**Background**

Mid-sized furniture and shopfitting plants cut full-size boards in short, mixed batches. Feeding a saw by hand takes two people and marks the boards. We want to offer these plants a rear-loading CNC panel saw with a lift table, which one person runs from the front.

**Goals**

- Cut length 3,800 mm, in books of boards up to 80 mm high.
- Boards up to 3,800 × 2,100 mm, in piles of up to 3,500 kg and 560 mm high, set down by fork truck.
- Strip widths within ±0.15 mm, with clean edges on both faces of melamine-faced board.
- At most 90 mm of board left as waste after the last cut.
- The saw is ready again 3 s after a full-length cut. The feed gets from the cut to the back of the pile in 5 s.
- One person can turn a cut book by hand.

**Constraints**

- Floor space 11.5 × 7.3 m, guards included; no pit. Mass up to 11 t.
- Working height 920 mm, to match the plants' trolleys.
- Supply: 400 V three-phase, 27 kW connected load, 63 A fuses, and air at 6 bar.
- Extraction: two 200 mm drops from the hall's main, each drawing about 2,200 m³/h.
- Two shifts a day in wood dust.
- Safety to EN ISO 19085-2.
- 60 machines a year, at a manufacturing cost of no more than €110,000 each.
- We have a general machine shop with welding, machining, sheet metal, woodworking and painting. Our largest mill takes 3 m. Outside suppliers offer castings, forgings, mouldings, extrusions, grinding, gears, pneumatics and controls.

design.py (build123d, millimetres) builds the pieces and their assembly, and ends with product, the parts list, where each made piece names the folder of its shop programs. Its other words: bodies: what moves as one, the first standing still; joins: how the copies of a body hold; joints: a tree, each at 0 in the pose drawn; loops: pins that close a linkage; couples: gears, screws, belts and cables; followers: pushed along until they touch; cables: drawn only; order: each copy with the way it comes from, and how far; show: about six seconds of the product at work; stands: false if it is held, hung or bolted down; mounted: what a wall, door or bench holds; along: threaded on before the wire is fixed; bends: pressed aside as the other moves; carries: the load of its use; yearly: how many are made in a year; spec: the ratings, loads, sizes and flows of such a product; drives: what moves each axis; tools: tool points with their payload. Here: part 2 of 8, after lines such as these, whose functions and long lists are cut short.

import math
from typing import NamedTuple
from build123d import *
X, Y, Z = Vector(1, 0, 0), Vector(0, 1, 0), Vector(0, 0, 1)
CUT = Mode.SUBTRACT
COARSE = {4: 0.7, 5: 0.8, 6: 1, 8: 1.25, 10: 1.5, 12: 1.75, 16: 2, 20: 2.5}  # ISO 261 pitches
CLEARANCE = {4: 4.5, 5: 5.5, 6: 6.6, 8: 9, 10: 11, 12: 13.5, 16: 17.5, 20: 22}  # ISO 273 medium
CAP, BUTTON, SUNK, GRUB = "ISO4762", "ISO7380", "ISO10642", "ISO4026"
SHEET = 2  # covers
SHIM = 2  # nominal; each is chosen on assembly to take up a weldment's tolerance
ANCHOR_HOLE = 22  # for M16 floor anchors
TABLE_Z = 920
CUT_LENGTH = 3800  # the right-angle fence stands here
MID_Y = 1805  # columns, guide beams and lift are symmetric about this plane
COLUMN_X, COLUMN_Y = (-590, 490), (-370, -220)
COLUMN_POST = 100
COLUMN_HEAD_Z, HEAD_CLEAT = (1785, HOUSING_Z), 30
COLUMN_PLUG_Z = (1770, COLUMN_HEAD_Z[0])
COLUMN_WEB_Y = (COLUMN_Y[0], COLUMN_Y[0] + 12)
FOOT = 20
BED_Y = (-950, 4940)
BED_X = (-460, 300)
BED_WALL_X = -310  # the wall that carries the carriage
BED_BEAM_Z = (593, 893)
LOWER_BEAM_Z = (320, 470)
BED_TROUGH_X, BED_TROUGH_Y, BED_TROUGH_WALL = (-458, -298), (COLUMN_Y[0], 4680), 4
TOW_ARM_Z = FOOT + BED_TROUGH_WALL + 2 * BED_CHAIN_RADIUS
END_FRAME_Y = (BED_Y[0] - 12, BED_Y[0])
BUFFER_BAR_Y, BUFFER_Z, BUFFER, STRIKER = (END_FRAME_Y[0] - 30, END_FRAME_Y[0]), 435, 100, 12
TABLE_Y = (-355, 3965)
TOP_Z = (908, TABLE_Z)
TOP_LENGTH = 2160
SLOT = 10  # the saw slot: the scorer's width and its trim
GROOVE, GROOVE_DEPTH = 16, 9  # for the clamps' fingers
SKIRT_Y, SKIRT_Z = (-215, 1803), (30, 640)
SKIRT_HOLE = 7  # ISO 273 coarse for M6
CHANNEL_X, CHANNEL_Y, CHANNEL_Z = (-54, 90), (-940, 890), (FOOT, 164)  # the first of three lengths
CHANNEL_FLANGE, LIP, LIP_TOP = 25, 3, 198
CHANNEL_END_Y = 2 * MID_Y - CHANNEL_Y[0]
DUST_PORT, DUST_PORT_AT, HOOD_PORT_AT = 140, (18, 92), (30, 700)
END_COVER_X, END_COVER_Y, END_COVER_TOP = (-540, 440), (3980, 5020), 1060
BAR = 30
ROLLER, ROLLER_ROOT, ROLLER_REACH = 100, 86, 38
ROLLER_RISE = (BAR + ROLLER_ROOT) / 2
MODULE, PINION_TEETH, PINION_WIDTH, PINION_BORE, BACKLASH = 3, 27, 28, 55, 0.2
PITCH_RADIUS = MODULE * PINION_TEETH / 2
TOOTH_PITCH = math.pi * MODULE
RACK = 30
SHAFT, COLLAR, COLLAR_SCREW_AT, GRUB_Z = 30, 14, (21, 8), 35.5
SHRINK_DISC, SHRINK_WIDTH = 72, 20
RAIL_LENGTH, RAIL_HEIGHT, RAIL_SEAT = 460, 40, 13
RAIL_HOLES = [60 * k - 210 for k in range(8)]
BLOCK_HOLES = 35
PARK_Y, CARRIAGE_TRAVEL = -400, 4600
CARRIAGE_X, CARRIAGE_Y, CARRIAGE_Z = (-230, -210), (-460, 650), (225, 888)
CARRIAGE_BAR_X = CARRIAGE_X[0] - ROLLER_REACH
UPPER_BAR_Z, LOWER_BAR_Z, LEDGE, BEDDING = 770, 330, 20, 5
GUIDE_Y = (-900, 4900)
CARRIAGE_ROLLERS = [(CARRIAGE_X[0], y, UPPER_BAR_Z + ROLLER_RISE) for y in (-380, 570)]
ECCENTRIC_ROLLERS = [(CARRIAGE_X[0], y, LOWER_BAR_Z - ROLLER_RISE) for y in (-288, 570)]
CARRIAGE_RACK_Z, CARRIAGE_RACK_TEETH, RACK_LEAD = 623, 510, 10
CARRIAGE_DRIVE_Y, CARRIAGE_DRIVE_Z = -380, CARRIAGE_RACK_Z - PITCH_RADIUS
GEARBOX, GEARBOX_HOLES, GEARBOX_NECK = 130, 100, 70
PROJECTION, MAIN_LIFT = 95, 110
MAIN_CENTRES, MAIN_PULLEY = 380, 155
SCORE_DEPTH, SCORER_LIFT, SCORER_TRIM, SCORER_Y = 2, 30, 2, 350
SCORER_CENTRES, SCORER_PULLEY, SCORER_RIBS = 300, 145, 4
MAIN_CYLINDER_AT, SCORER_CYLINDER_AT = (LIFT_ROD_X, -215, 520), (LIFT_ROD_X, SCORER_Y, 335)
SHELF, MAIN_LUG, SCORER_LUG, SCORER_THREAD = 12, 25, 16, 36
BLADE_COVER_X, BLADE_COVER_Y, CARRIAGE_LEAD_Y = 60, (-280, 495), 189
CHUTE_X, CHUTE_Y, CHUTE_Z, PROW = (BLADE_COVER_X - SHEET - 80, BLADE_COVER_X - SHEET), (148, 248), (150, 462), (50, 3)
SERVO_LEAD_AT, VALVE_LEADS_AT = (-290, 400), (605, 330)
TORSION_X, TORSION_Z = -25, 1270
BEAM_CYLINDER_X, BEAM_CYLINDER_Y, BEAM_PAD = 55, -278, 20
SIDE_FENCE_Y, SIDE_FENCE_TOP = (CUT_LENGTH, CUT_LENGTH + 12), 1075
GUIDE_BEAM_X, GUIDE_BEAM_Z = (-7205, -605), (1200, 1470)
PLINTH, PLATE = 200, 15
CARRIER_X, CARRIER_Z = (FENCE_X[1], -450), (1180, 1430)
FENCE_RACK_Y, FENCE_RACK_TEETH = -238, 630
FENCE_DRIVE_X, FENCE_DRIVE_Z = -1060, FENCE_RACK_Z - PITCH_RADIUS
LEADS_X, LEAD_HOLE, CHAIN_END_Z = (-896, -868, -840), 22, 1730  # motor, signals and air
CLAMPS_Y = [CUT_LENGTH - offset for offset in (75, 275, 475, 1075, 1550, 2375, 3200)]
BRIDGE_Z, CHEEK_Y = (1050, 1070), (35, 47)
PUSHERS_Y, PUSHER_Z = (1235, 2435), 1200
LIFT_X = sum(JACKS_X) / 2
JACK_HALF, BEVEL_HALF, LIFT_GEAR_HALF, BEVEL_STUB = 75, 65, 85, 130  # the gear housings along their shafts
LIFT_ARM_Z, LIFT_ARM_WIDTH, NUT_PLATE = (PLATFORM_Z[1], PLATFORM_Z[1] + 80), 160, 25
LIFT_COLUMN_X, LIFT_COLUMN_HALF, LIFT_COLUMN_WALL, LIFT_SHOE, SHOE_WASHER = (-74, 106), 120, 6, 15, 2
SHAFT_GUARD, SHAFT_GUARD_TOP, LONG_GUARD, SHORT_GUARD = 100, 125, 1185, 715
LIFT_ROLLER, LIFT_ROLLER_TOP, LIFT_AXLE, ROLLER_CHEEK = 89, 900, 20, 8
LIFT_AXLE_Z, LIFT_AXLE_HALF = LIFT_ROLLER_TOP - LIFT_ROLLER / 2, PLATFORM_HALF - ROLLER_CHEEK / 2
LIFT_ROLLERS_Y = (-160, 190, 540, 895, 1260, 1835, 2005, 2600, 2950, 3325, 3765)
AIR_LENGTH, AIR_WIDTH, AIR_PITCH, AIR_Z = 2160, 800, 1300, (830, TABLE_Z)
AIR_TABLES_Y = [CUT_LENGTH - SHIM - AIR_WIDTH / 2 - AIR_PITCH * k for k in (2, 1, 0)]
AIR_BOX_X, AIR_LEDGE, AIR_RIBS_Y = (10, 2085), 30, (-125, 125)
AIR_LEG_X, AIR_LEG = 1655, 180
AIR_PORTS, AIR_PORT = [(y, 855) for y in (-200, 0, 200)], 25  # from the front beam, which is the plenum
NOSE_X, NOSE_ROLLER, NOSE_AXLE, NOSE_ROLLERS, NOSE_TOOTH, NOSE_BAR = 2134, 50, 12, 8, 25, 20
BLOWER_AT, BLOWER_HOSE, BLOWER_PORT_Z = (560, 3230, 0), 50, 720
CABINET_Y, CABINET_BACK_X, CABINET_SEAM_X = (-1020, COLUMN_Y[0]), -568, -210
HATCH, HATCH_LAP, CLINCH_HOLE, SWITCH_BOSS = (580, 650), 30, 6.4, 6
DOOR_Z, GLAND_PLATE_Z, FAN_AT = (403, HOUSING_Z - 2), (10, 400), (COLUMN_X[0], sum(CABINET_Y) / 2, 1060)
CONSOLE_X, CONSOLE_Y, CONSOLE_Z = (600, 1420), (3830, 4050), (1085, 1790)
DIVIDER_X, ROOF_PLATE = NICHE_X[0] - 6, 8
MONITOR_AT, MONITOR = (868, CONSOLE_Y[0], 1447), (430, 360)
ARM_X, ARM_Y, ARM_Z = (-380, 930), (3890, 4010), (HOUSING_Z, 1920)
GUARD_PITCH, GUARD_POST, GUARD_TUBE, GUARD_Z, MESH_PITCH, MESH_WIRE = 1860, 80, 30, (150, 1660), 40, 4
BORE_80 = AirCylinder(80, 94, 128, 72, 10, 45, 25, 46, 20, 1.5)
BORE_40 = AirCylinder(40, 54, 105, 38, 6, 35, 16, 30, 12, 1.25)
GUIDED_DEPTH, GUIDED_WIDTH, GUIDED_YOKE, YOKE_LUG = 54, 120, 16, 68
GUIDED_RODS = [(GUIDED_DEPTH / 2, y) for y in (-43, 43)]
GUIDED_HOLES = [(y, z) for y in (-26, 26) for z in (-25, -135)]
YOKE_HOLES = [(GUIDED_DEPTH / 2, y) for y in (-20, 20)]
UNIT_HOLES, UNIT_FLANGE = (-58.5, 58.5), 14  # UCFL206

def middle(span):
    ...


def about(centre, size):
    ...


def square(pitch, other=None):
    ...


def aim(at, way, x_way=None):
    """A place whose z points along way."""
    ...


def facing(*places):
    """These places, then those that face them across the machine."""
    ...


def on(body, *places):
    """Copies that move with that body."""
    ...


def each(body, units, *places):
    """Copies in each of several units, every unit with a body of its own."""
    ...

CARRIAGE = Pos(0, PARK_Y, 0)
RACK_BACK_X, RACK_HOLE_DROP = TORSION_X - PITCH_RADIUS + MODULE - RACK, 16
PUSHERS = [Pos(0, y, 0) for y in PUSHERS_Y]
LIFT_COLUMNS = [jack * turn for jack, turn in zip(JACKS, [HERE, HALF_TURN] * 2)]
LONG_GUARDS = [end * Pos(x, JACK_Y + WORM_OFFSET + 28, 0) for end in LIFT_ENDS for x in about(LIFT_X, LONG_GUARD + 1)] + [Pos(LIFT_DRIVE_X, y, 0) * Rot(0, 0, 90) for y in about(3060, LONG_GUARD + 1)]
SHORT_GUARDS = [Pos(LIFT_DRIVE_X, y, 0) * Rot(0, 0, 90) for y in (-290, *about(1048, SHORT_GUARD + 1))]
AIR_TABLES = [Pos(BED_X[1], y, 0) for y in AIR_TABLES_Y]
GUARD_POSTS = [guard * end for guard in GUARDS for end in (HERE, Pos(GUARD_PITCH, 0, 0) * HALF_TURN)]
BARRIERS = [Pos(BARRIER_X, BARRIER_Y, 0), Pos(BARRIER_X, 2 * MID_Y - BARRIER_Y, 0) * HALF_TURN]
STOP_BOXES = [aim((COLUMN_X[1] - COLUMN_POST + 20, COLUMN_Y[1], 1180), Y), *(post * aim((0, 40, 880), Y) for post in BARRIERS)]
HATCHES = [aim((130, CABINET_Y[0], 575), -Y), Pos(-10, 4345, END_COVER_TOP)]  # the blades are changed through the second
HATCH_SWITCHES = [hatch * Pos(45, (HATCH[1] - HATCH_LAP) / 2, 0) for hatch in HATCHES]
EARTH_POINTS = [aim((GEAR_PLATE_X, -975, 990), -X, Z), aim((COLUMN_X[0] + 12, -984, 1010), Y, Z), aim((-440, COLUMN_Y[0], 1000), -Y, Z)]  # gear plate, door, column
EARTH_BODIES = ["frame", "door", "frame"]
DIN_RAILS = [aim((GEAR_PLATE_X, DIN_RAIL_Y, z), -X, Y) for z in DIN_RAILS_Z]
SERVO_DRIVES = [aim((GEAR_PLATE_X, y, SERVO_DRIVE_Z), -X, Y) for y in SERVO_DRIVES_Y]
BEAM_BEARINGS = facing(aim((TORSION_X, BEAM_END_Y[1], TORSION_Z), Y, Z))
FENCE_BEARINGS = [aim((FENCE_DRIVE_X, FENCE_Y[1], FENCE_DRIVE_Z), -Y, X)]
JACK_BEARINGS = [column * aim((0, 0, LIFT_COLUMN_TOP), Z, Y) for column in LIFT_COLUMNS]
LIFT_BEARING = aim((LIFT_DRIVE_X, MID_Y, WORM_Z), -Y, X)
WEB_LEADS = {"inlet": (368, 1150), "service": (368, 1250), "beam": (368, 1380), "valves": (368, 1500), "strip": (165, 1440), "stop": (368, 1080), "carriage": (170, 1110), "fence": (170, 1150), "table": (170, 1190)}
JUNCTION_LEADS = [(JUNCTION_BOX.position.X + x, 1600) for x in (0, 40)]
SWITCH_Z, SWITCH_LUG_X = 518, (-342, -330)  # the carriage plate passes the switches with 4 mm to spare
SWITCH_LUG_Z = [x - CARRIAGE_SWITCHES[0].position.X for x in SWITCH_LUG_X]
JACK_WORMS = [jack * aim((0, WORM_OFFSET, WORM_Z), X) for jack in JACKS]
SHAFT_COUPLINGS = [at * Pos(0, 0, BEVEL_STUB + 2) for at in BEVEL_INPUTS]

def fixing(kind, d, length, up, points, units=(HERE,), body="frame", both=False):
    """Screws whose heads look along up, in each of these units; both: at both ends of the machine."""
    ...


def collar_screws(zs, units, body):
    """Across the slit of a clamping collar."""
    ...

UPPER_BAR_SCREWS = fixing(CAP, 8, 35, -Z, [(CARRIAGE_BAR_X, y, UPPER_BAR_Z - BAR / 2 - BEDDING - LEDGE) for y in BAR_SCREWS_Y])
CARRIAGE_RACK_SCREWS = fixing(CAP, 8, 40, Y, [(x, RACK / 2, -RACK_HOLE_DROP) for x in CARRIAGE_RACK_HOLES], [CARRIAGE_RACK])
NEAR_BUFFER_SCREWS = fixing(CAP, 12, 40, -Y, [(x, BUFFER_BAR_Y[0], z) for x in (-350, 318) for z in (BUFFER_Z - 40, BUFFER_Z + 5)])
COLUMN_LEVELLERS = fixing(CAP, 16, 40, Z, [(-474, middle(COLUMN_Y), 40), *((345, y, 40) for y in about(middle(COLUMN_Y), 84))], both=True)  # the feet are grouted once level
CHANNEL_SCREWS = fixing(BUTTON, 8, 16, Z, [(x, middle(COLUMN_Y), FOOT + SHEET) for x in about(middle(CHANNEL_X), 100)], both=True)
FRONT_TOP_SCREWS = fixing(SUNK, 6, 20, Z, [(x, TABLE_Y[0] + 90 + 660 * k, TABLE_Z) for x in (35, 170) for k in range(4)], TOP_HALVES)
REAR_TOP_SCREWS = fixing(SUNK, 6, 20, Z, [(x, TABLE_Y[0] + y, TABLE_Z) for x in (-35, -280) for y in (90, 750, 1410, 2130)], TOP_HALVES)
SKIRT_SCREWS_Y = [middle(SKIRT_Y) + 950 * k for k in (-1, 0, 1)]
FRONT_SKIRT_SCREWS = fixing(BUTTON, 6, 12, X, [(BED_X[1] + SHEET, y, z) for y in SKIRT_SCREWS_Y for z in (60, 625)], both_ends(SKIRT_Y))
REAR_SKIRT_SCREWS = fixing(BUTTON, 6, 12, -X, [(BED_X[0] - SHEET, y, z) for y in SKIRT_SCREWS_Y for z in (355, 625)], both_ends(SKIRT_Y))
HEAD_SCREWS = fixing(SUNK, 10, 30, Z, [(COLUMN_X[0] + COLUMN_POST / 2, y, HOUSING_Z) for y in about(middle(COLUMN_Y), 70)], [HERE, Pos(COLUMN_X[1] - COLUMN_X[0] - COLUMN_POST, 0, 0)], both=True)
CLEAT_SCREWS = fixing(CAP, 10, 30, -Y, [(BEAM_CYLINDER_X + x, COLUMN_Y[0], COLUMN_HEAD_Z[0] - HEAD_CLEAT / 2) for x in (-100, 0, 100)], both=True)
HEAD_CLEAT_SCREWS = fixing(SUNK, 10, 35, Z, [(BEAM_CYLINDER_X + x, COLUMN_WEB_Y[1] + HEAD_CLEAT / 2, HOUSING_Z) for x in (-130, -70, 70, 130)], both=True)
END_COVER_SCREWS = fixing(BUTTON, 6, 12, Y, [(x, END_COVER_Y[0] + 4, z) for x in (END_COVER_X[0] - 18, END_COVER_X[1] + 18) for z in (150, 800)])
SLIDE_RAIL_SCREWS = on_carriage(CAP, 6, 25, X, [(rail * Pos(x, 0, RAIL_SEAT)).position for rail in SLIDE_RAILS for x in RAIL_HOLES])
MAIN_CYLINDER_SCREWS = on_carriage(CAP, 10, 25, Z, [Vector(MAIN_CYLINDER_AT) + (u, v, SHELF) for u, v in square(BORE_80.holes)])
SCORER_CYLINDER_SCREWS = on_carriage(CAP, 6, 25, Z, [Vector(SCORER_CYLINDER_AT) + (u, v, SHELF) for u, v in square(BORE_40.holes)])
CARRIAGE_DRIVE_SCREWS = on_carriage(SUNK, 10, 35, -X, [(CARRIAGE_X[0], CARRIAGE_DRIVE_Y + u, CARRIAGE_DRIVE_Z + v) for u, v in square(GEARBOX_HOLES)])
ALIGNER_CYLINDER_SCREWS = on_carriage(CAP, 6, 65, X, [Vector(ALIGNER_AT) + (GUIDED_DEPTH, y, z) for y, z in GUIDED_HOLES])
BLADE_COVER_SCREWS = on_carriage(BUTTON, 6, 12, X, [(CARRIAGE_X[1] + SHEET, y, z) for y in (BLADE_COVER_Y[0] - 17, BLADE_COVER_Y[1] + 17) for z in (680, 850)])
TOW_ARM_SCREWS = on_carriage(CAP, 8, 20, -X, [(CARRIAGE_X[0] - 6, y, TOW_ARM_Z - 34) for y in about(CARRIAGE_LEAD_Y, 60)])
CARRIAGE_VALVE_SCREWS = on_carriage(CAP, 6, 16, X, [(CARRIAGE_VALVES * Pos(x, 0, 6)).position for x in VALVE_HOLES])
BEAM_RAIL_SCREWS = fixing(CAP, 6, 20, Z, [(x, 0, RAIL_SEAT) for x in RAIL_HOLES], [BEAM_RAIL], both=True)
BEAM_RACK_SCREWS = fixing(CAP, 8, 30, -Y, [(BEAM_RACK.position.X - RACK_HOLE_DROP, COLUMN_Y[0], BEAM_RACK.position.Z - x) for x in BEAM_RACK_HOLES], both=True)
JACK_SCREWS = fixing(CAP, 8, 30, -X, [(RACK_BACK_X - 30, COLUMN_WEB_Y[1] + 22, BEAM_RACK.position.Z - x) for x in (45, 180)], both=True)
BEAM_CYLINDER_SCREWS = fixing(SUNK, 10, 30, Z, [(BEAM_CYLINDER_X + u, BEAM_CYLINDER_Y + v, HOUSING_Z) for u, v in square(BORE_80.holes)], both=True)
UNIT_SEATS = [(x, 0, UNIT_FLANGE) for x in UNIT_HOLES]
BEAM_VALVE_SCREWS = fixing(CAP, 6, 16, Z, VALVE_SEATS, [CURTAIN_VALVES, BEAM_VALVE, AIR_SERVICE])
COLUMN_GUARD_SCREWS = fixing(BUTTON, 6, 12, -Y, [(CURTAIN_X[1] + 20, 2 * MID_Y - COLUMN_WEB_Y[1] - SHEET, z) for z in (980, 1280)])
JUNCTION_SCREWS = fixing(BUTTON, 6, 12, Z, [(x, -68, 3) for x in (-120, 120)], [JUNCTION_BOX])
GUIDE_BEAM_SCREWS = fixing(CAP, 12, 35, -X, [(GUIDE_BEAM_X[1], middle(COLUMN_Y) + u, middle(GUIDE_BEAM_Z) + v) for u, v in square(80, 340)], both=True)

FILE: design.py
LIFT_SHOE_SCREWS = fixing(CAP, 8, 30, Z, [(66, y, LIFT_ARM_Z[1] + NUT_PLATE + LIFT_SHOE + SHOE_WASHER) for y in (-62, 62)], LIFT_COLUMNS, "lift table")
SHAFT_GUARD_SCREWS = fixing(BUTTON, 6, 12, Z, [(x, SHAFT_GUARD / 2 + 14, FOOT + SHEET) for x in (-310, 310)], LONG_GUARDS + SHORT_GUARDS)
LIFT_ROLLER_SCREWS = [fixing(CAP, 12, 25, X * side, [(LIFT_X + side * (LIFT_AXLE_HALF + ROLLER_CHEEK), y, LIFT_AXLE_Z) for y in LIFT_ROLLERS_Y], body="lift table") for side in (1, -1)]
LIFT_COLUMN_SCREWS = fixing(CAP, 12, 25, Z, [(u, v, FOOT + 12) for u, v in square(130, 296)], LIFT_COLUMNS)
JACK_BEARING_SCREWS = fixing(CAP, 12, 30, Z, UNIT_SEATS, JACK_BEARINGS)
LIFT_BEARING_SCREWS = fixing(CAP, 12, 30, Z, UNIT_SEATS, [LIFT_BEARING])

WORM_COLLAR_SCREWS = collar_screws([JACK_HALF + COLLAR / 2], JACK_WORMS, [f"line shaft {k}" for k in (1, 1, 2, 2)])
COUPLING_SCREWS = collar_screws([-30, -12, 12, 30], SHAFT_COUPLINGS, "lift cross shaft")
BEARING_RINGS = on("torsion shaft", *BEAM_BEARINGS) + on("fence shaft", *FENCE_BEARINGS) + each("lift screw {}", JACK_BEARINGS) + on("lift cross shaft", LIFT_BEARING)
GRUB_SCREWS = fixing(GRUB, 6, 6, Y, [(0, SHAFT / 2 + 6, GRUB_Z)], [at for _, at in BEARING_RINGS], [body for body, _ in BEARING_RINGS])

AIR_ROOT_SCREWS = fixing(CAP, 8, 20, X, [(AIR_BOX_X[0], y, 862) for y in (-300, -100, 100, 300)], AIR_TABLES)
AIR_TOP_SCREWS = fixing(SUNK, 6, 20, Z, [(middle(AIR_BOX_X) + 320 * k, y, TABLE_Z) for k in range(-3, 4) for y in (-377, 377)], AIR_TABLES)
AIR_RIB_SCREWS = fixing(SUNK, 6, 20, Z, [(middle(AIR_BOX_X) + 320 * k, 0, TABLE_Z) for k in range(-3, 4)], [table * Pos(0, y, 0) for table in AIR_TABLES for y in AIR_RIBS_Y])
NOSE_SCREWS = [fixing(BUTTON, 8, 16, Y * side, [(NOSE_X, side * AIR_WIDTH / 2, TABLE_Z - NOSE_ROLLER / 2)], AIR_TABLES) for side in (1, -1)]
SIDE_FENCE_SCREWS = fixing(CAP, 8, 25, Y, [(x, AIR_WIDTH / 2 + SHIM + 12, 865) for x in (250, 1100, 1950)], AIR_TABLES[-1:])
FENCE_CAP_SCREWS = fixing(CAP, 6, 20, Y, [(x, CUT_LENGTH + 12, 1050) for x in (560, 1450, 2340)])
REAR_FENCE_SCREWS = fixing(CAP, 10, 35, Z, [(x, CUT_LENGTH + 75, TABLE_Z + 10) for x in (-260, -160)])
FENCE_TAIL_SCREWS = fixing(CAP, 8, 20, Y, [(x, SIDE_FENCE_Y[1] + SHIM + 10, TABLE_Z + 60) for x in (-400, -210)])
AIR_LEVELLERS = fixing(CAP, 12, 30, Z, [(AIR_LEG_X + u, v, 30) for u, v in square(150, 252)], AIR_TABLES)

CABINET_SCREWS = fixing(BUTTON, 6, 12, -Y, [(x, COLUMN_Y[0] - SHEET, z) for x in (-530, 450) for z in (200, 1050, 1650)])
HATCH_SCREWS = fixing(BUTTON, 5, 10, Z, [(u, v, SHEET) for u, v in square(HATCH[0] - HATCH_LAP, 530)], HATCHES)
BATTENS_Y = about(middle(CABINET_Y), 590)
GLAND_PLATE_SCREWS = fixing(BUTTON, 5, 30, -X, [(COLUMN_X[0], y, z) for y in BATTENS_Y for z in (70, 340)])
FAN_HOLES = square(130)
FAN_SCREWS = fixing(BUTTON, 5, 10, X, [Vector(FAN_AT) + (SHEET, u, v) for u, v in FAN_HOLES], body="door")
EARTH_SCREWS = fixing(BUTTON, 5, 10, Z, [(0, 0, 1)], EARTH_POINTS, EARTH_BODIES)
DIN_RAIL_SCREWS = fixing(BUTTON, 5, 10, Z, [(x, 0, 1) for x in (-262, 262)], DIN_RAILS)
SERVO_DRIVE_SCREWS = fixing(BUTTON, 5, 10, Z, [(0, y, 3) for y in (-125, 125)], SERVO_DRIVES)
HOOD_SCREWS = fixing(CAP, 6, 16, Y, [(418, COLUMN_Y[1] + 5, z) for z in (1350, 1720)], both=True)
ARM_SCREWS = fixing(CAP, 8, 25, -Z, [(x, ARM_Y[0] + 40, COLUMN_HEAD_Z[0]) for x in (-330, -150, 200, 340)])
CONSOLE_SCREWS = fixing(CAP, 8, 30, -Z, [(x, y, CONSOLE_Z[1] - SHEET - ROOF_PLATE) for x in (680, 890) for y in about(middle(ARM_Y), 60)])
MONITOR_HOLES = square(MONITOR[0] - 20, MONITOR[1] - 20)
MONITOR_SCREWS = fixing(BUTTON, 6, 12, Y, [Vector(MONITOR_AT) + (u, SHEET, v) for u, v in MONITOR_HOLES])
CONSOLE_BACK_SCREWS = fixing(BUTTON, 6, 12, Y, [(x, CONSOLE_Y[1] + SHEET, z) for x in (CONSOLE_X[0] + 18, CONSOLE_X[1] - 18) for z in (1120, 1750)])
PC_AT, PC_HOLES = (MONITOR_AT[0], CONSOLE_Y[1], MONITOR_AT[2]), square(100)  # VESA 100
PC_SCREWS = fixing(BUTTON, 4, 10, Y, [Vector(PC_AT) + (u, SHEET, v) for u, v in PC_HOLES])
GUARD_SCREWS = fixing(BUTTON, 6, 12, X, [(GUARD_POST / 2 + 2, 0, z) for z in about(middle(GUARD_Z), 1100)], GUARD_POSTS)
BARRIER_SCREWS = fixing(CAP, 5, 25, -Y, [(0, -20, z) for z in (560, 760)], BARRIERS)
STOP_BOX_SCREWS = fixing(BUTTON, 5, 10, Z, [(0, y, 3) for y in (-47, 47)], STOP_BOXES)


# Features. Each adds to, or cuts from, the part that is being built.

def across(way, at):
    """The plane square to X, Y or Z at that coordinate; a sketch on it has the other two, in the order x, y, z."""
    return Plane.YZ.offset(at) if way == X else Plane.XZ.offset(-at) if way == Y else Plane.XY.offset(at)


def block(xs, ys, zs, mode=Mode.ADD):
    with Locations((middle(xs), middle(ys), middle(zs))):
        Box(*(abs(b - a) for a, b in (xs, ys, zs)), mode=mode)


def rounds(d, way, span, centres=((0, 0),), mode=Mode.ADD):
    """Cylinders along X, Y or Z."""
    with BuildSketch(across(way, span[0])) as sketch:
        with Locations(*centres):
            Circle(d / 2)
    extrude(sketch.sketch, span[1] - span[0], dir=way, mode=mode)


def holes(d, way, span, centres=((0, 0),)):
    rounds(d, way, span, centres, CUT)


def upright_slots(width, travel, xs, centres):
    with BuildSketch(across(X, xs[0])) as sketch:
        with Locations(*centres):
            SlotCenterToCenter(travel, width, rotation=90)
    extrude(sketch.sketch, xs[1] - xs[0], dir=X, mode=CUT)


def tube(d, wall, way, span, centre=(0, 0)):
    rounds(d, way, span, [centre])
    holes(d - 2 * wall, way, span, [centre])


def plate(way, span, us, vs, corner=3, mode=Mode.ADD):
    """A rectangle with round corners, its thickness along way."""
    with BuildSketch(across(way, span[0])) as sketch:
        with Locations((middle(us), middle(vs))):
            RectangleRounded(us[1] - us[0], vs[1] - vs[0], corner)
    extrude(sketch.sketch, span[1] - span[0], dir=way, mode=mode)


def hollow_section(way, span, us, vs, wall):
    """Cold-formed rectangular tube to EN 10219."""
    plate(way, span, us, vs, 2 * wall)
    plate(way, span, (us[0] + wall, us[1] - wall), (vs[0] + wall, vs[1] - wall), wall, CUT)


def prism(way, span, outline, mode=Mode.ADD):
    with BuildSketch(across(way, span[0])) as sketch:
        Polygon(*outline, align=None)
    extrude(sketch.sketch, span[1] - span[0], dir=way, mode=mode)


def folded(way, span, corners, t, radii=None):
    """Sheet bent along way. corners follow one face, and the metal lies to their left; radii are the inside ones."""
    points = [Vector(*c) for c in corners]
    runs = [(b - a).normalized() for a, b in zip(points, points[1:])]
    lefts = [Z.cross(run) for run in runs]
    with BuildSketch(across(way, span[0])) as sketch:
        with BuildLine():
            for depth in (0, t):
                start = points[0] + lefts[0] * depth
                for k, r in enumerate(radii or [t] * (len(runs) - 1)):
                    side = 1 if runs[k].cross(runs[k + 1]).Z > 0 else -1
                    reach = r + t if side > 0 else -r
                    centre = points[k + 1] + (lefts[k] + lefts[k + 1]) * (reach / (1 + lefts[k].dot(lefts[k + 1])))
                    arc = [centre + n * (depth - reach) for n in (lefts[k], (lefts[k] + lefts[k + 1]).normalized(), lefts[k + 1])]
                    Line(start, arc[0])
                    ThreePointArc(*arc)
                    start = arc[2]
                Line(start, points[-1] + lefts[-1] * depth)
            Line(points[0], points[0] + lefts[0] * t)
            Line(points[-1], points[-1] + lefts[-1] * t)
        make_face()
    extrude(sketch.sketch, span[1] - span[0], dir=way)


def turned(*profile, edge=0.5, mode=Mode.ADD):
    """A body of revolution about Z through (diameter, z), anticlockwise; its square outer corners are chamfered."""
    points, outline = [Vector(d / 2, z) for d, z in profile], []
    for before, at, after in zip(points[-1:] + points, points, points[1:] + points[:1]):
        a, b = (at - before).normalized(), (after - at).normalized()
        outline += [at - a * edge, at + b * edge] if edge and at.X > 0 and a.cross(b).Z > 0.99 else [at]
    with BuildSketch(Plane.XZ) as sketch:
        Polygon(*outline, align=None)
    revolve(sketch.sketch, Axis.Z, mode=mode)


def ring(outside, bore, zs, edge=0.5):
    turned((bore, zs[0]), (outside, zs[0]), (outside, zs[1]), (bore, zs[1]), edge=edge)


def drilled(d, depth, seats):
    with Locations(*seats):
        Cylinder(d / 2, depth, align=(Align.CENTER, Align.CENTER, Align.MAX), mode=CUT)


def cleared(*fixings, placed=False):
    """The holes that these screws pass; placed: for all their copies in the machine."""
    for f in fixings:
        seats = f.places if placed else f.seats
        drilled(CLEARANCE[f.d], f.length, seats)
        if f.kind == SUNK:
            with Locations(*seats):
                Cone(f.d / 2, 1.12 * f.d, 0.62 * f.d, align=(Align.CENTER, Align.CENTER, Align.MAX), mode=CUT)


def tapped(*fixings, placed=False):
    """The threads that these screws go into, right through the wall."""
    for f in fixings:
        drilled(f.d, f.length + 14, f.places if placed else f.seats)


def tapped_blind(*fixings):
    for f in fixings:
        pitch = COARSE[f.d]
        drilled(f.d, f.length + 2 * pitch, f.seats)
        drilled(round(f.d - pitch + 0.01, 1), f.length + 5 * pitch, f.seats)


def keyway(bore, width, zs):
    """DIN 6885 keyway in a hub."""
    block((0, bore / 2 + 3.3), about(0, width), zs, CUT)


def rack(teeth):
    """A rack along X from the middle of a gap; its pitch line lies on z = 0 and its teeth point up."""
    slope, outline = math.tan(math.radians(20)), [(0, MODULE - RACK), (teeth * TOOTH_PITCH, MODULE - RACK), (teeth * TOOTH_PITCH, -1.25 * MODULE)]
    for k in reversed(range(teeth)):
        outline += [((k + 0.5) * TOOTH_PITCH + side * (TOOTH_PITCH / 4 - z * slope), z) for side, z in ((1, -1.25 * MODULE), (1, MODULE), (-1, MODULE), (-1, -1.25 * MODULE))]
    prism(Y, about(0, RACK), [*outline, (0, -1.25 * MODULE)])


# Bed and columns

def make_column_post():
    with BuildPart() as p:
        hollow_section(Z, (FOOT, COLUMN_PLUG_Z[0]), (COLUMN_X[1] - COLUMN_POST, COLUMN_X[1]), COLUMN_Y, 6)
        holes(6, Y, COLUMN_Y, [(s.position.X, s.position.Z) for s in CABINET_SCREWS.seats + HOOD_SCREWS.seats])
        tapped(STOP_BOX_SCREWS, placed=True)
        holes(6, Y, (middle(COLUMN_Y), COLUMN_Y[1]), [(s.position.X, s.position.Z) for s in END_COVER_SCREWS.seats])
    return p.part


def make_column_rear_post():
    with BuildPart() as p:
        hollow_section(Z, (FOOT, COLUMN_PLUG_Z[0]), (COLUMN_X[0], COLUMN_X[0] + COLUMN_POST), COLUMN_Y, 6)
        tapped(CABINET_SCREWS)
        cleared(GUIDE_BEAM_SCREWS)
        holes(30, X, about(COLUMN_X[0], 20), [(middle(COLUMN_Y), z) for z in about(middle(GUIDE_BEAM_Z), 240)])  # for the pad's plug welds
        holes(6, Y, (middle(COLUMN_Y), COLUMN_Y[1]), [(s.position.X, s.position.Z) for s in END_COVER_SCREWS.seats])
    return p.part


def make_column_pad():
    """Inside the rear post, for the guide beam's screws."""
    with BuildPart() as p:
        plate(X, (COLUMN_X[0] + 6, COLUMN_X[0] + 6 + PLATE), about(middle(COLUMN_Y), 120), about(middle(GUIDE_BEAM_Z), 390))
        tapped(GUIDE_BEAM_SCREWS)
    return p.part


def make_column_foot():
    with BuildPart() as p:
        plate(Z, (0, FOOT), COLUMN_X, COLUMN_Y)
        holes(ANCHOR_HOLE, Z, (0, FOOT), [(x, middle(COLUMN_Y)) for x in (-220, 345)])
        tapped(CHANNEL_SCREWS, COLUMN_LEVELLERS)
    return p.part


def make_column_plug():
    with BuildPart() as p:
        plate(Z, COLUMN_PLUG_Z, (COLUMN_X[0], COLUMN_X[0] + COLUMN_POST), COLUMN_Y, 12)
        tapped(HEAD_SCREWS)
    return p.part


def make_column_web():
    """The bed and the carriage pass through it; it carries the pressure beam's guide."""
    with BuildPart() as p:
        block((COLUMN_X[0] + COLUMN_POST, COLUMN_X[1] - COLUMN_POST), COLUMN_WEB_Y, (FOOT, COLUMN_HEAD_Z[0]))
        block(BED_X, COLUMN_WEB_Y, (FOOT, BED_BEAM_Z[1]), CUT)
        plate(Y, COLUMN_WEB_Y, (-8, 8), (BED_BEAM_Z[0], TABLE_Z + PROJECTION + 15), 6, CUT)  # for the raised blade
        holes(LEAD_HOLE, Y, COLUMN_WEB_Y, [*WEB_LEADS.values(), *JUNCTION_LEADS])  # air lines and cables
        holes(6, Y, COLUMN_WEB_Y, [(s.position.X, s.position.Z) for s in JUNCTION_SCREWS.places + COLUMN_GUARD_SCREWS.places])
        tapped(BEAM_RAIL_SCREWS, BEAM_VALVE_SCREWS, EARTH_SCREWS, placed=True)
        cleared(BEAM_RACK_SCREWS, CLEAT_SCREWS)
    return p.part


def make_column_head():
    with BuildPart() as p:
        head_plate(COLUMN_Y, BEAM_CYLINDER_Y)
    return p.part


def make_far_column_head():
    with BuildPart() as p:
        head_plate([2 * MID_Y - y for y in reversed(COLUMN_Y)], 2 * MID_Y - BEAM_CYLINDER_Y)
        cleared(ARM_SCREWS)
    return p.part


def head_plate(ys, cylinder_y):
    plate(Z, COLUMN_HEAD_Z, COLUMN_X, ys, 12)
    holes(BORE_80.collar + 1, Z, COLUMN_HEAD_Z, [(BEAM_CYLINDER_X, cylinder_y)])
    cleared(HEAD_SCREWS, HEAD_CLEAT_SCREWS, BEAM_CYLINDER_SCREWS, placed=True)


def make_head_cleat():
    """Ties the head to the web beside the pressure beam's cylinder."""
    with BuildPart() as p:
        block(about(BEAM_CYLINDER_X, 300), (COLUMN_WEB_Y[1], COLUMN_WEB_Y[1] + HEAD_CLEAT), (COLUMN_HEAD_Z[0] - HEAD_CLEAT, COLUMN_HEAD_Z[0]))
        tapped(CLEAT_SCREWS, HEAD_CLEAT_SCREWS)
    return p.part


def blanking_plug(hole, length):
    """A hollow push-in plug with a low dome."""
    turned((0, 0), (hole - 3, 0), (hole - 3, -length), (hole - 1, -length), (hole + 0.8, 2 - length), (hole + 0.8, 0), (hole + 4, 0), (hole + 3, 1), (hole / 2, 2), (0, 2), edge=0)


def make_head_plug():
    with BuildPart() as p:
        blanking_plug(BORE_80.collar + 1, 10)
    return p.part


def make_jack_screw_lug():
    """Its two screws set the mesh of the pressure beam's rack."""
    with BuildPart() as p:
        block((RACK_BACK_X - 26, RACK_BACK_X - 14), (COLUMN_WEB_Y[1], COLUMN_WEB_Y[1] + 36), about(sum(s.position.Z for s in JACK_SCREWS.seats) / 2, 180))
        tapped(JACK_SCREWS)
    return p.part


def make_front_bed_beam():
    with BuildPart() as p:
        hollow_section(Y, BED_Y, (BED_X[1] - 100, BED_X[1]), BED_BEAM_Z, 8)
        tapped(FRONT_SKIRT_SCREWS, AIR_ROOT_SCREWS, placed=True)
        holes(AIR_PORT, X, about(BED_X[1], 40), [(table + y, z) for table in AIR_TABLES_Y for y, z in AIR_PORTS])
        holes(BLOWER_HOSE, X, about(BED_X[1], 40), [(BLOWER_AT[1], BLOWER_PORT_Z)])
    return p.part


def make_rear_bed_beam():
    with BuildPart() as p:
        hollow_section(Y, BED_Y, (BED_X[0], BED_WALL_X), BED_BEAM_Z, 10)
        tapped(REAR_SKIRT_SCREWS, CARRIAGE_RACK_SCREWS, placed=True)
    return p.part


def make_lower_bed_beam():
    with BuildPart() as p:
        hollow_section(Y, BED_Y, (BED_X[0], BED_WALL_X), LOWER_BEAM_Z, 10)
        tapped(REAR_SKIRT_SCREWS, placed=True)
    return p.part


def make_bed_sill():
    with BuildPart() as p:
        hollow_section(Y, BED_Y, (BED_X[1] - 80, BED_X[1]), (FOOT, FOOT + 80), 8)
        tapped(FRONT_SKIRT_SCREWS, placed=True)
    return p.part


LEDGE_TOP = UPPER_BAR_Z - BAR / 2 - BEDDING


def make_guide_ledge():
    """Its holes and the rack's are drilled after welding, from one jig that is set parallel to the table."""
    with BuildPart() as p:
        block((BED_WALL_X, BED_WALL_X + 60), GUIDE_Y, (LEDGE_TOP - LEDGE, LEDGE_TOP))
        cleared(UPPER_BAR_SCREWS)
    return p.part


def make_bar_bedding():
    """Both cradles are cast against the jig's straight master bars and take up 4 mm of the weldment's bow; no mill here takes the whole bed."""
    with BuildPart() as p:
        block(about(CARRIAGE_BAR_X, BAR), GUIDE_Y, (LEDGE_TOP, LEDGE_TOP + BEDDING + 6))
        holes(BAR, Y, GUIDE_Y, [(CARRIAGE_BAR_X, UPPER_BAR_Z)])
        cleared(UPPER_BAR_SCREWS)
    return p.part


def make_bed_trough():
    """Channel 160 x 60 x 4, in which the carriage's energy chain unrolls."""
    with BuildPart() as p:
        block(BED_TROUGH_X, BED_TROUGH_Y, (FOOT, FOOT + 60))
        block((BED_TROUGH_X[0] + BED_TROUGH_WALL, BED_TROUGH_X[1] - BED_TROUGH_WALL), BED_TROUGH_Y, (FOOT + BED_TROUGH_WALL, FOOT + 60), CUT)
    return p.part


def make_bed_end_frame():
    """Closes and ties the beams; the carriage is run in through its window."""
    with BuildPart() as p:
        plate(Y, END_FRAME_Y, (BED_X[0] - 20, BED_X[1] + 45), (0, BED_BEAM_Z[1] + 10))
        left, right, top = CHANNEL_X[0] - 80, CHANNEL_X[1] + 80, TABLE_Z
        prism(Y, END_FRAME_Y, [(BED_WALL_X, top), (BED_WALL_X, 190), (left, 190), (left, 18), (right, 18), (right, 190), (290, 190), (290, 583), (192, 583), (192, top)], CUT)
        tapped(NEAR_BUFFER_SCREWS)
    return p.part


def make_blower_spigot():
    with BuildPart() as p:
        tube(BLOWER_HOSE, 3, Z, (-8, 30))
    return p.part


def make_front_table_plate():
    with BuildPart() as p:
        plate(Z, (BED_BEAM_Z[1], TOP_Z[0]), (6, BED_X[1]), TABLE_Y)
        tapped(FRONT_TOP_SCREWS, placed=True)
    return p.part


def make_rear_table_plate():
    with BuildPart() as p:
        plate(Z, (BED_BEAM_Z[1], TOP_Z[0]), (BED_X[0], -6), TABLE_Y)
        tapped(REAR_TOP_SCREWS, REAR_FENCE_SCREWS, placed=True)
    return p.part

def make_front_table_top():
    with BuildPart() as p:
        block((SLOT / 2, BED_X[1]), (TABLE_Y[0], TABLE_Y[0] + TOP_LENGTH - 0.5), TOP_Z)
        cleared(FRONT_TOP_SCREWS)
    return p.part


def rear_top(start):
    """Wear layer behind the cut, with a groove for each clamp finger."""
    block((BED_X[0], -SLOT / 2), (start, start + TOP_LENGTH - 0.5), TOP_Z)
    for y in [clamp + side * middle(CHEEK_Y) for clamp in CLAMPS_Y for side in (-1, 1) if start < clamp < start + TOP_LENGTH]:
        block((BED_X[0], 0), about(y, GROOVE), (TABLE_Z - GROOVE_DEPTH, TABLE_Z), CUT)
    cleared(REAR_TOP_SCREWS, placed=True)


def make_rear_table_top():
    with BuildPart() as p:
        rear_top(TABLE_Y[0])
    return p.part


def make_far_rear_table_top():
    with BuildPart() as p:
        rear_top(TABLE_Y[0] + TOP_LENGTH)
        drilled(18, REAR_FENCE_SCREWS.length, REAR_FENCE_SCREWS.seats)
    return p.part


def make_carriage_guide_bar():
    with BuildPart() as p:
        rounds(BAR, Y, GUIDE_Y, [(CARRIAGE_BAR_X, UPPER_BAR_Z)])
        tapped_blind(UPPER_BAR_SCREWS)
    return p.part


def make_carriage_rack():
    with BuildPart() as p:
        rack(CARRIAGE_RACK_TEETH)
        cleared(CARRIAGE_RACK_SCREWS)
    return p.part


def make_buffer_bar():
    with BuildPart() as p:
        block((BED_X[0] + 80, BED_X[1] + 45), BUFFER_BAR_Y, about(BUFFER_Z, 120))
        cleared(NEAR_BUFFER_SCREWS)
        holes(12, Y, BUFFER_BAR_Y, [(middle(CARRIAGE_X), BUFFER_Z)])
    return p.part


def make_switch_lug():
    with BuildPart() as p:
        block((LOWER_BEAM_Z[1] - SWITCH_Z, 22), (-22, 22), SWITCH_LUG_Z)
        holes(18, Z, SWITCH_LUG_Z)
    return p.part


def make_carriage_buffer():
    """Takes the carriage's 800 J at full speed in 70 mm."""
    with BuildPart() as p:
        turned((0, -25), (12, -25), (12, 0), (BUFFER, 0), (BUFFER, BUFFER - 10), (BUFFER - 14, BUFFER), (0, BUFFER))
    return p.part


def make_limit_switch():
    with BuildPart() as p:
        turned((0, -122), (12, -122), (12, -112), (18, -112), (18, 0), (0, 0))
    return p.part


def make_sensor_nut():
    with BuildPart() as p:
        nut(18, 24, 4)
    return p.part


def make_dust_channel():
    with BuildPart() as p:
        channel_length()
        cleared(CHANNEL_SCREWS)
    return p.part


def make_dust_channel_middle():
    with BuildPart() as p:
        channel_length()
    return p.part


def channel_length():
    (left, right), rim = CHANNEL_X, CHANNEL_Z[1] - SHEET
    folded(Y, CHANNEL_Y, [(left - CHANNEL_FLANGE, rim), (left, rim), (left, FOOT), (right, FOOT), (right, rim), (right + CHANNEL_FLANGE, rim)], SHEET)


def channel_lip(side):
    """Suction presses the two lips shut, and the chute parts them; drawn cut away where it is parked."""
    x, half, rim = middle(CHANNEL_X), (CHANNEL_X[1] - CHANNEL_X[0]) / 2, CHANNEL_Z[1]
    section = [(half + CHANNEL_FLANGE, rim), (half + CHANNEL_FLANGE, rim + LIP), (half, rim + LIP), (0, LIP_TOP), (0, LIP_TOP - LIP), (half, rim)]
    prism(Y, (CHANNEL_Y[0], CHANNEL_END_Y), [(x + side * u, z) for u, z in section])
    (near, far), reach = (PARK_Y + y for y in CHUTE_Y), CHUTE_X[1] - x + 1
    prism(Z, (rim, LIP_TOP), [(x, near - reach), (x + reach, near), (x + reach, far), (x, far + reach), (x - reach, far), (x - reach, near)], CUT)


def make_front_channel_lip():
    with BuildPart() as p:
        channel_lip(1)
    return p.part


def make_rear_channel_lip():
    with BuildPart() as p:
        channel_lip(-1)
    return p.part


def make_dust_channel_inlet():
    """The air that comes in over it makes up the chute's to 20 m/s in the channel."""
    with BuildPart() as p:
        plate(Y, (-SHEET, 0), CHANNEL_X, (FOOT, CHUTE_Z[0] - 6))
    return p.part


def make_dust_channel_end():
    with BuildPart() as p:
        plate(Y, (0, SHEET), (CHANNEL_X[0] - CHANNEL_FLANGE, CHANNEL_X[1] + CHANNEL_FLANGE), (FOOT, LIP_TOP))
        holes(DUST_PORT - 2 * SHEET, Y, (0, SHEET), [DUST_PORT_AT])
    return p.part


def make_dust_spigot():
    with BuildPart() as p:
        tube(DUST_PORT, SHEET, Z, (0, END_COVER_Y[1] + 40 - CHANNEL_END_Y))
    return p.part


def make_front_skirt():
    with BuildPart() as p:
        skin = (BED_X[1], BED_X[1] + SHEET)
        plate(X, skin, SKIRT_Y, SKIRT_Z)
        for tab, next_tab in zip(SKIRT_SCREWS_Y, SKIRT_SCREWS_Y[1:]):
            plate(X, skin, (tab + 30, next_tab - 30), (BED_BEAM_Z[0] - 11, TABLE_Z), 5, CUT)  # the extraction draws its air here
        drilled(SKIRT_HOLE, SHEET, FRONT_SKIRT_SCREWS.seats)
    return p.part


def make_rear_skirt():
    with BuildPart() as p:
        plate(X, (BED_X[0] - SHEET, BED_X[0]), SKIRT_Y, SKIRT_Z)
        drilled(SKIRT_HOLE, SHEET, REAR_SKIRT_SCREWS.seats)
    return p.part


RISERS_X, RISER_Y = (-520, -506, -492, -478, -467), 4110


def hatch_opening(k):
    with BuildSketch(Plane(HATCHES[k])) as sketch:
        RectangleRounded(HATCH[0] - 2 * HATCH_LAP, HATCH[1] - 2 * HATCH_LAP, 10)
    extrude(sketch.sketch, -SHEET, mode=CUT)
    drilled(CLINCH_HOLE, HATCH_SCREWS.length, HATCH_SCREWS.places)
    drilled(19, SHEET, HATCH_SWITCHES)


def make_end_cover():
    """Over the carriage's run-out beyond the far column."""
    with BuildPart() as p:
        folded(Y, (END_COVER_Y[0] + 4, END_COVER_Y[1]), [(END_COVER_X[1], 0), (END_COVER_X[1], END_COVER_TOP), (END_COVER_X[0], END_COVER_TOP), (END_COVER_X[0], 0)], SHEET)
        plate(Z, about(END_COVER_TOP, 10), (RISERS_X[0] - 9, RISERS_X[-1] + 14), about(RISER_Y, 30), 8, CUT)
        hatch_opening(1)
    return p.part


def make_end_cover_frame():
    with BuildPart() as p:
        plate(Y, (END_COVER_Y[0], END_COVER_Y[0] + 4), (END_COVER_X[0] - 36, END_COVER_X[1] + 36), (0, END_COVER_TOP + 36))
        block((END_COVER_X[0] + 10, END_COVER_X[1] - 10), END_COVER_Y, (0, END_COVER_TOP - 10), CUT)
        cleared(END_COVER_SCREWS)
    return p.part


def make_end_cover_panel():
    with BuildPart() as p:
        plate(Y, (END_COVER_Y[1], END_COVER_Y[1] + SHEET), END_COVER_X, (0, END_COVER_TOP))
        holes(DUST_PORT + 4, Y, about(END_COVER_Y[1], 10), [DUST_PORT_AT])
        holes(DUST_PORT - 2 * SHEET, Y, about(END_COVER_Y[1], 10), [HOOD_PORT_AT])
    return p.part


def make_end_cover_spigot():
    with BuildPart() as p:
        tube(DUST_PORT, SHEET, Z, (0, 40))
    return p.part


# Parts that several axes share

CARRIAGE_PINION = CARRIAGE * aim((BED_WALL_X + RACK / 2 + 1, CARRIAGE_DRIVE_Y, CARRIAGE_DRIVE_Z), X, Z)
FENCE_PINIONS = facing(aim((FENCE_DRIVE_X, FENCE_RACK_Y, FENCE_DRIVE_Z), -Y, Z))
BEAM_PINIONS = facing(aim((TORSION_X, COLUMN_WEB_Y[1] + RACK / 2 + 1, TORSION_Z), -Y, -X))
PINIONS = on("carriage shaft", CARRIAGE_PINION) + on("fence shaft", *FENCE_PINIONS) + on("torsion shaft", *BEAM_PINIONS)


def make_pinion():
    """Involute, 20 degrees."""
    with BuildPart() as p:
        base, tip, root = PITCH_RADIUS * math.cos(math.radians(20)), PITCH_RADIUS + MODULE, PITCH_RADIUS - 1.25 * MODULE
        involute = lambda r: math.tan(math.acos(base / r)) - math.acos(base / r)
        half = lambda r: math.degrees((TOOTH_PITCH / 2 - BACKLASH) / (2 * PITCH_RADIUS) + involute(PITCH_RADIUS) - involute(max(r, base)))
        polar = lambda r, angle: Vector(r, 0).rotate(Axis.Z, angle)
        radii, step = [base + (tip - base) * (k / 4) ** 2 for k in range(5)], 360 / PINION_TEETH
        with BuildSketch():
            with BuildLine():
                for at in [k * step for k in range(PINION_TEETH)]:
                    for side in (-1, 1):
                        Line(polar(root, at + side * half(root)), polar(base, at + side * half(base)))
                        Spline(*(polar(r, at + side * half(r)) for r in radii))
                    ThreePointArc(polar(tip, at - half(tip)), polar(tip, at), polar(tip, at + half(tip)))
                    ThreePointArc(polar(root, at + half(root)), polar(root, at + step / 2), polar(root, at + step - half(root)))
            make_face()
            Circle(PINION_BORE / 2, mode=CUT)
        extrude(amount=PINION_WIDTH / 2, both=True)
    return p.part


def make_locking_assembly():
    """Drawn tightened: its cones press it into shaft and hub."""
    with BuildPart() as p:
        ring(PINION_BORE + 0.04, SHAFT - 0.04, (-PINION_WIDTH / 2, PINION_WIDTH / 2 - 5))
        with Locations((0, 0, PINION_WIDTH / 2 - 2.5)), PolarLocations((PINION_BORE + SHAFT) / 4, 10):
            Cylinder(4.25, 5)
    return p.part


def make_servo_gearmotor():
    """The gearbox is 6 to 1 on the carriage and 8 to 1 on the fence."""
    with BuildPart() as p:
        side, depth = about(0, GEARBOX), (-GEARBOX + 3, -3)
        plate(Z, (-GEARBOX, 0), side, side, 10)
        rounds(GEARBOX_NECK, Z, (0, 16))
        rounds(100, X, (GEARBOX / 2, 115), [(0, -GEARBOX / 2)])
        plate(X, (115, 295), side, depth, 16)
        for y in range(-40, 41, 16):
            block((135, 280), about(y, 6), (-GEARBOX, -GEARBOX + 8), CUT)  # cooling ribs
        rounds(100, X, (295, 345), [(0, -GEARBOX / 2)])
        rounds(26, Z, (-GEARBOX - 25, -GEARBOX + 30), [(270, 0), (322, 0)])  # keyed power and encoder sockets
        turned((0, -GEARBOX), (45.1, -GEARBOX), (45.1, -80.1), (80.2, -80.1), (80.2, -49.9), (45.1, -49.9), (45.1, 16), (0, 16), edge=0, mode=CUT)
        holes(10, Z, (-20, 0), square(GEARBOX_HOLES))
    return p.part


def shrink_disc(z, way):
    """On a gearbox's hollow shaft, from z toward that way; drawn tightened."""
    ring(SHRINK_DISC, SHAFT - 0.04, sorted((z, z + way * SHRINK_WIDTH)))
    with Locations((0, 0, z + way * (SHRINK_WIDTH + 2))), PolarLocations(27, 6):
        Cylinder(5, 4)


def make_servo_gearmotor_output():
    with BuildPart() as p:
        back = -GEARBOX - 2
        turned((SHAFT, back), (45, back), (45, -80), (80, -80), (80, -50), (45, -50), (45, 16), (SHAFT, 16))
        shrink_disc(back, -1)
    return p.part


def slit(zs, screws):
    """Slits a collar, and bores it for the screws that draw it shut."""
    x, seat = COLLAR_SCREW_AT
    centres = [(x, at.position.Z) for at in screws.seats]
    block((0, 40), (-1, 1), zs, CUT)
    for d, span in ((11, (seat, 40)), (CLEARANCE[6], (0, seat)), (6, (-40, 0))):
        holes(d, Y, span, centres)


def collar_threads(screws):
    return [female(6, (COLLAR_SCREW_AT[0], -1, at.position.Z), -14, way=Y) for at in screws.seats]


def make_concave_roller():
    with BuildPart() as p:
        concave_roller(20)
    return p.part


def concave_roller(stud):
    """Stud and ring are drawn as one, as on all bought rollers and wheels."""
    turned((0, -stud), (20, -stud), (20, 0), (40, 0), (40, ROLLER_REACH - 15), (ROLLER, ROLLER_REACH - 15), (ROLLER, ROLLER_REACH + 15), (0, ROLLER_REACH + 15))
    with Locations((0, 0, ROLLER_REACH)):
        Torus(ROLLER_RISE, BAR / 2 + 0.03, mode=CUT)


def behind(wall, places):
    """The places of the nuts on the other side of a wall."""
    return [place * aim((0, 0, -wall), -Z) for place in places]


def lock_nut(d, flats, height, overall):
    nut(d, flats, height)
    turned((d, height), (0.94 * flats, height), (0.8 * flats, overall), (d, overall), edge=0)


ECCENTRICS = [CARRIAGE * aim(at, -X) for at in ECCENTRIC_ROLLERS]


def make_eccentric_roller():
    """Turned to take the play out of the carriage's guide, and locked by its nut."""
    with BuildPart() as p:
        concave_roller(47)
    return p.part


def make_eccentric_nut():
    with BuildPart() as p:
        lock_nut(20, 30, 18, 24)
    return p.part


def make_bearing_unit():
    with BuildPart() as p:
        with BuildSketch() as flange:
            Polygon((-94, 0), (0, -45), (94, 0), (0, 45), align=None)
            fillet(flange.vertices().group_by(Axis.X)[1], 40)
            fillet(flange.vertices().group_by(Axis.X)[0] + flange.vertices().group_by(Axis.X)[-1], 15.5)
        extrude(amount=UNIT_FLANGE)
        turned((0, UNIT_FLANGE), (76, UNIT_FLANGE), (72, 31), (0, 31), edge=0)
        turned((0, 0), (40.1, 0), (40.1, 9.95), (48.1, 9.95), (48.1, 26.05), (40.1, 26.05), (40.1, 31), (0, 31), edge=0, mode=CUT)
        holes(14, Z, (0, UNIT_FLANGE), [(x, 0) for x in UNIT_HOLES])
    return p.part


def make_bearing_unit_ring():
    with BuildPart() as p:
        turned((SHAFT, 2), (40, 2), (40, 10), (48, 10), (48, 26), (40, 26), (40, 40), (SHAFT, 40), edge=0)
        holes(6, Y, (0, 20), [(0, GRUB_Z)])
    return p.part


def make_profile_rail():
    with BuildPart() as p:
        rail_section(RAIL_LENGTH, 0, Mode.ADD)
        holes(7, Z, (0, RAIL_SEAT), [(x, 0) for x in RAIL_HOLES])
        holes(11, Z, (RAIL_SEAT, 22), [(x, 0) for x in RAIL_HOLES])
    return p.part


def make_rail_block():
    with BuildPart() as p:
        block(about(0, 58), about(0, 48), (5.5, RAIL_HEIGHT))
        block(about(0, 84), about(0, 46), (5.5, RAIL_HEIGHT - 2))  # end caps with wipers
        rail_section(84, 0.05, CUT)
        holes(6, Z, (RAIL_HEIGHT - 12, RAIL_HEIGHT), square(BLOCK_HOLES))
    return p.part


def rail_section(length, play, mode):
    half = [(11.5 + play, 0), (11.5 + play, 10), (8.3 + play, 12.8), (8.3 + play, 15), (11.5 + play, 17.6), (11.5 + play, 22 + play)]
    prism(X, about(0, length), half + [(-y, z) for y, z in reversed(half)], mode)


def cylinder_body(c, stroke):
    """The front face lies on z = 0, the rod points up, and the ports face +x."""
    length, side, cap = c.length + stroke, about(0, c.square), 0.33 * c.length
    plate(Z, (-length, 0), about(0, c.square - 4), about(0, c.square - 4), c.square / 8)
    for zs in ((-cap, 0), (-length, cap - length)):
        plate(Z, zs, side, side, c.square / 10)
    rounds(c.collar, Z, (-length - 4, c.shoulder - 12))
    holes(c.bore, Z, (cap - length, -cap))
    holes(c.rod + 0.1, Z, (-cap, c.shoulder))
    for zs in ((-18, 0), (-length, 18 - length)):
        holes(c.thread, Z, zs, square(c.holes))


def cylinder_rod(c, stroke, thread=40):
    low = 1 - 0.67 * c.length - stroke
    high = low + 0.34 * c.length - 2
    tip = c.shoulder + thread
    turned((0, low), (c.bore - 0.1, low), (c.bore - 0.1, high), (c.rod, high), (c.rod, c.shoulder), (c.rod_thread, c.shoulder), (c.rod_thread, tip), (0, tip))


def cylinder_threads(c, stroke):
    return [female(c.thread, (u, v, z), depth) for u, v in square(c.holes) for z, depth in ((0, -18), (-c.length - stroke, 18))]


def rod_thread(c, thread=40):
    return [male(c.rod_thread, c.shoulder, c.shoulder + thread, c.rod_pitch)]


PUSHER_CYLINDERS = [pusher * aim((CARRIER_X[1], 0, PUSHER_Z), -Z) for pusher in PUSHERS]


def make_guided_cylinder():
    with BuildPart() as p:
        plate(Z, (-160, 0), (0, GUIDED_DEPTH), about(0, GUIDED_WIDTH))
        holes(40, Z, (-146, -14), [(GUIDED_DEPTH / 2, 0)])
        holes(16.1, Z, (-14, 0), [(GUIDED_DEPTH / 2, 0)])
        holes(20.1, Z, (-160, 0), GUIDED_RODS)
        holes(CLEARANCE[6], X, (0, GUIDED_DEPTH), GUIDED_HOLES)
    return p.part


def make_guided_cylinder_yoke():
    with BuildPart() as p:
        plate(Z, (2, GUIDED_YOKE), (4, GUIDED_DEPTH - 4), about(0, GUIDED_WIDTH - 2))
        rounds(20, Z, (-160, 2), GUIDED_RODS)
        rounds(16, Z, (-130, 2), [(GUIDED_DEPTH / 2, 0)])
        rounds(39.9, Z, (-145, -125), [(GUIDED_DEPTH / 2, 0)])
        holes(8, Z, (2, GUIDED_YOKE), YOKE_HOLES)
    return p.part



def make_carriage_plate():
    """At the far end, with the end cover off, a slackened belt comes off through its window: from above, and between the bed beams."""
    with BuildPart() as p:
        plate(X, CARRIAGE_X, CARRIAGE_Y, CARRIAGE_Z)
        plate(X, CARRIAGE_X, about(0, MAIN_PULLEY + 15), (265, 850), 40, CUT)
        plate(X, CARRIAGE_X, about(SCORER_Y, SCORER_PULLEY + 5), (440, 850), 40, CUT)
        for y in CARRIAGE_Y:
            block(CARRIAGE_X, about(y, 2 * STRIKER), about(BUFFER_Z, BUFFER + 0.4), CUT)
        holes(GEARBOX_NECK + 1, X, CARRIAGE_X, [(CARRIAGE_DRIVE_Y, CARRIAGE_DRIVE_Z)])
        holes(20, X, CARRIAGE_X, [at[1:] for at in CARRIAGE_ROLLERS])
        holes(20.5, X, CARRIAGE_X, [at[1:] for at in ECCENTRIC_ROLLERS])
        plate(X, CARRIAGE_X, about(CARRIAGE_LEAD_Y, 50), (TOW_ARM_Z, TOW_ARM_Z + 50), 10, CUT)  # the motors' leads come through between the slides
        plate(X, CARRIAGE_X, about(SERVO_LEAD_AT[0] + 20, 80), about(SERVO_LEAD_AT[1], 32), 10, CUT)
        holes(32, X, CARRIAGE_X, [VALVE_LEADS_AT])
        tapped(SLIDE_RAIL_SCREWS, ALIGNER_CYLINDER_SCREWS, BLADE_COVER_SCREWS, CARRIAGE_VALVE_SCREWS, TOW_ARM_SCREWS)
        cleared(CARRIAGE_DRIVE_SCREWS)
    return p.part


def make_buffer_striker():
    with BuildPart() as p:
        plate(Y, (0, STRIKER), about(middle(CARRIAGE_X), BUFFER), about(BUFFER_Z, BUFFER), 20)
    return p.part


def make_tow_arm():
    """Carries the moving end of the energy chain, under the lower bed beam."""
    with BuildPart() as p:
        folded(Y, about(CARRIAGE_LEAD_Y, 140), [(CARRIAGE_X[0], CARRIAGE_Z[0]), (CARRIAGE_X[0], TOW_ARM_Z), (BED_TROUGH_X[0] + 3, TOW_ARM_Z)], 6, [8])
        cleared(TOW_ARM_SCREWS)
    return p.part


def shelf(at, c, screws):
    plate(Z, (at[2], at[2] + SHELF), (CARRIAGE_X[1], at[0] + c.square / 2 + 8), about(at[1], c.square + 10))
    holes(c.collar + 1, Z, (at[2], at[2] + SHELF), [at[:2]])
    cleared(screws)


def make_main_cylinder_shelf():
    with BuildPart() as p:
        shelf(MAIN_CYLINDER_AT, BORE_80, MAIN_CYLINDER_SCREWS)
    return p.part


def make_scorer_cylinder_shelf():
    with BuildPart() as p:
        shelf(SCORER_CYLINDER_AT, BORE_40, SCORER_CYLINDER_SCREWS)
    return p.part


def make_carriage_pinion_shaft():
    with BuildPart() as p:
        rounds(SHAFT, Z, (-PINION_WIDTH / 2, 236))
    return p.part


def make_main_lift_cylinder():
    with BuildPart() as p:
        cylinder_body(BORE_80, MAIN_LIFT)
    return p.part


def make_main_lift_rod():
    with BuildPart() as p:
        cylinder_rod(BORE_80, MAIN_LIFT)
    return p.part


def make_scorer_lift_cylinder():
    with BuildPart() as p:
        cylinder_body(BORE_40, SCORER_LIFT)
    return p.part


def make_scorer_lift_rod():
    with BuildPart() as p:
        cylinder_rod(BORE_40, SCORER_LIFT, SCORER_THREAD)
    return p.part
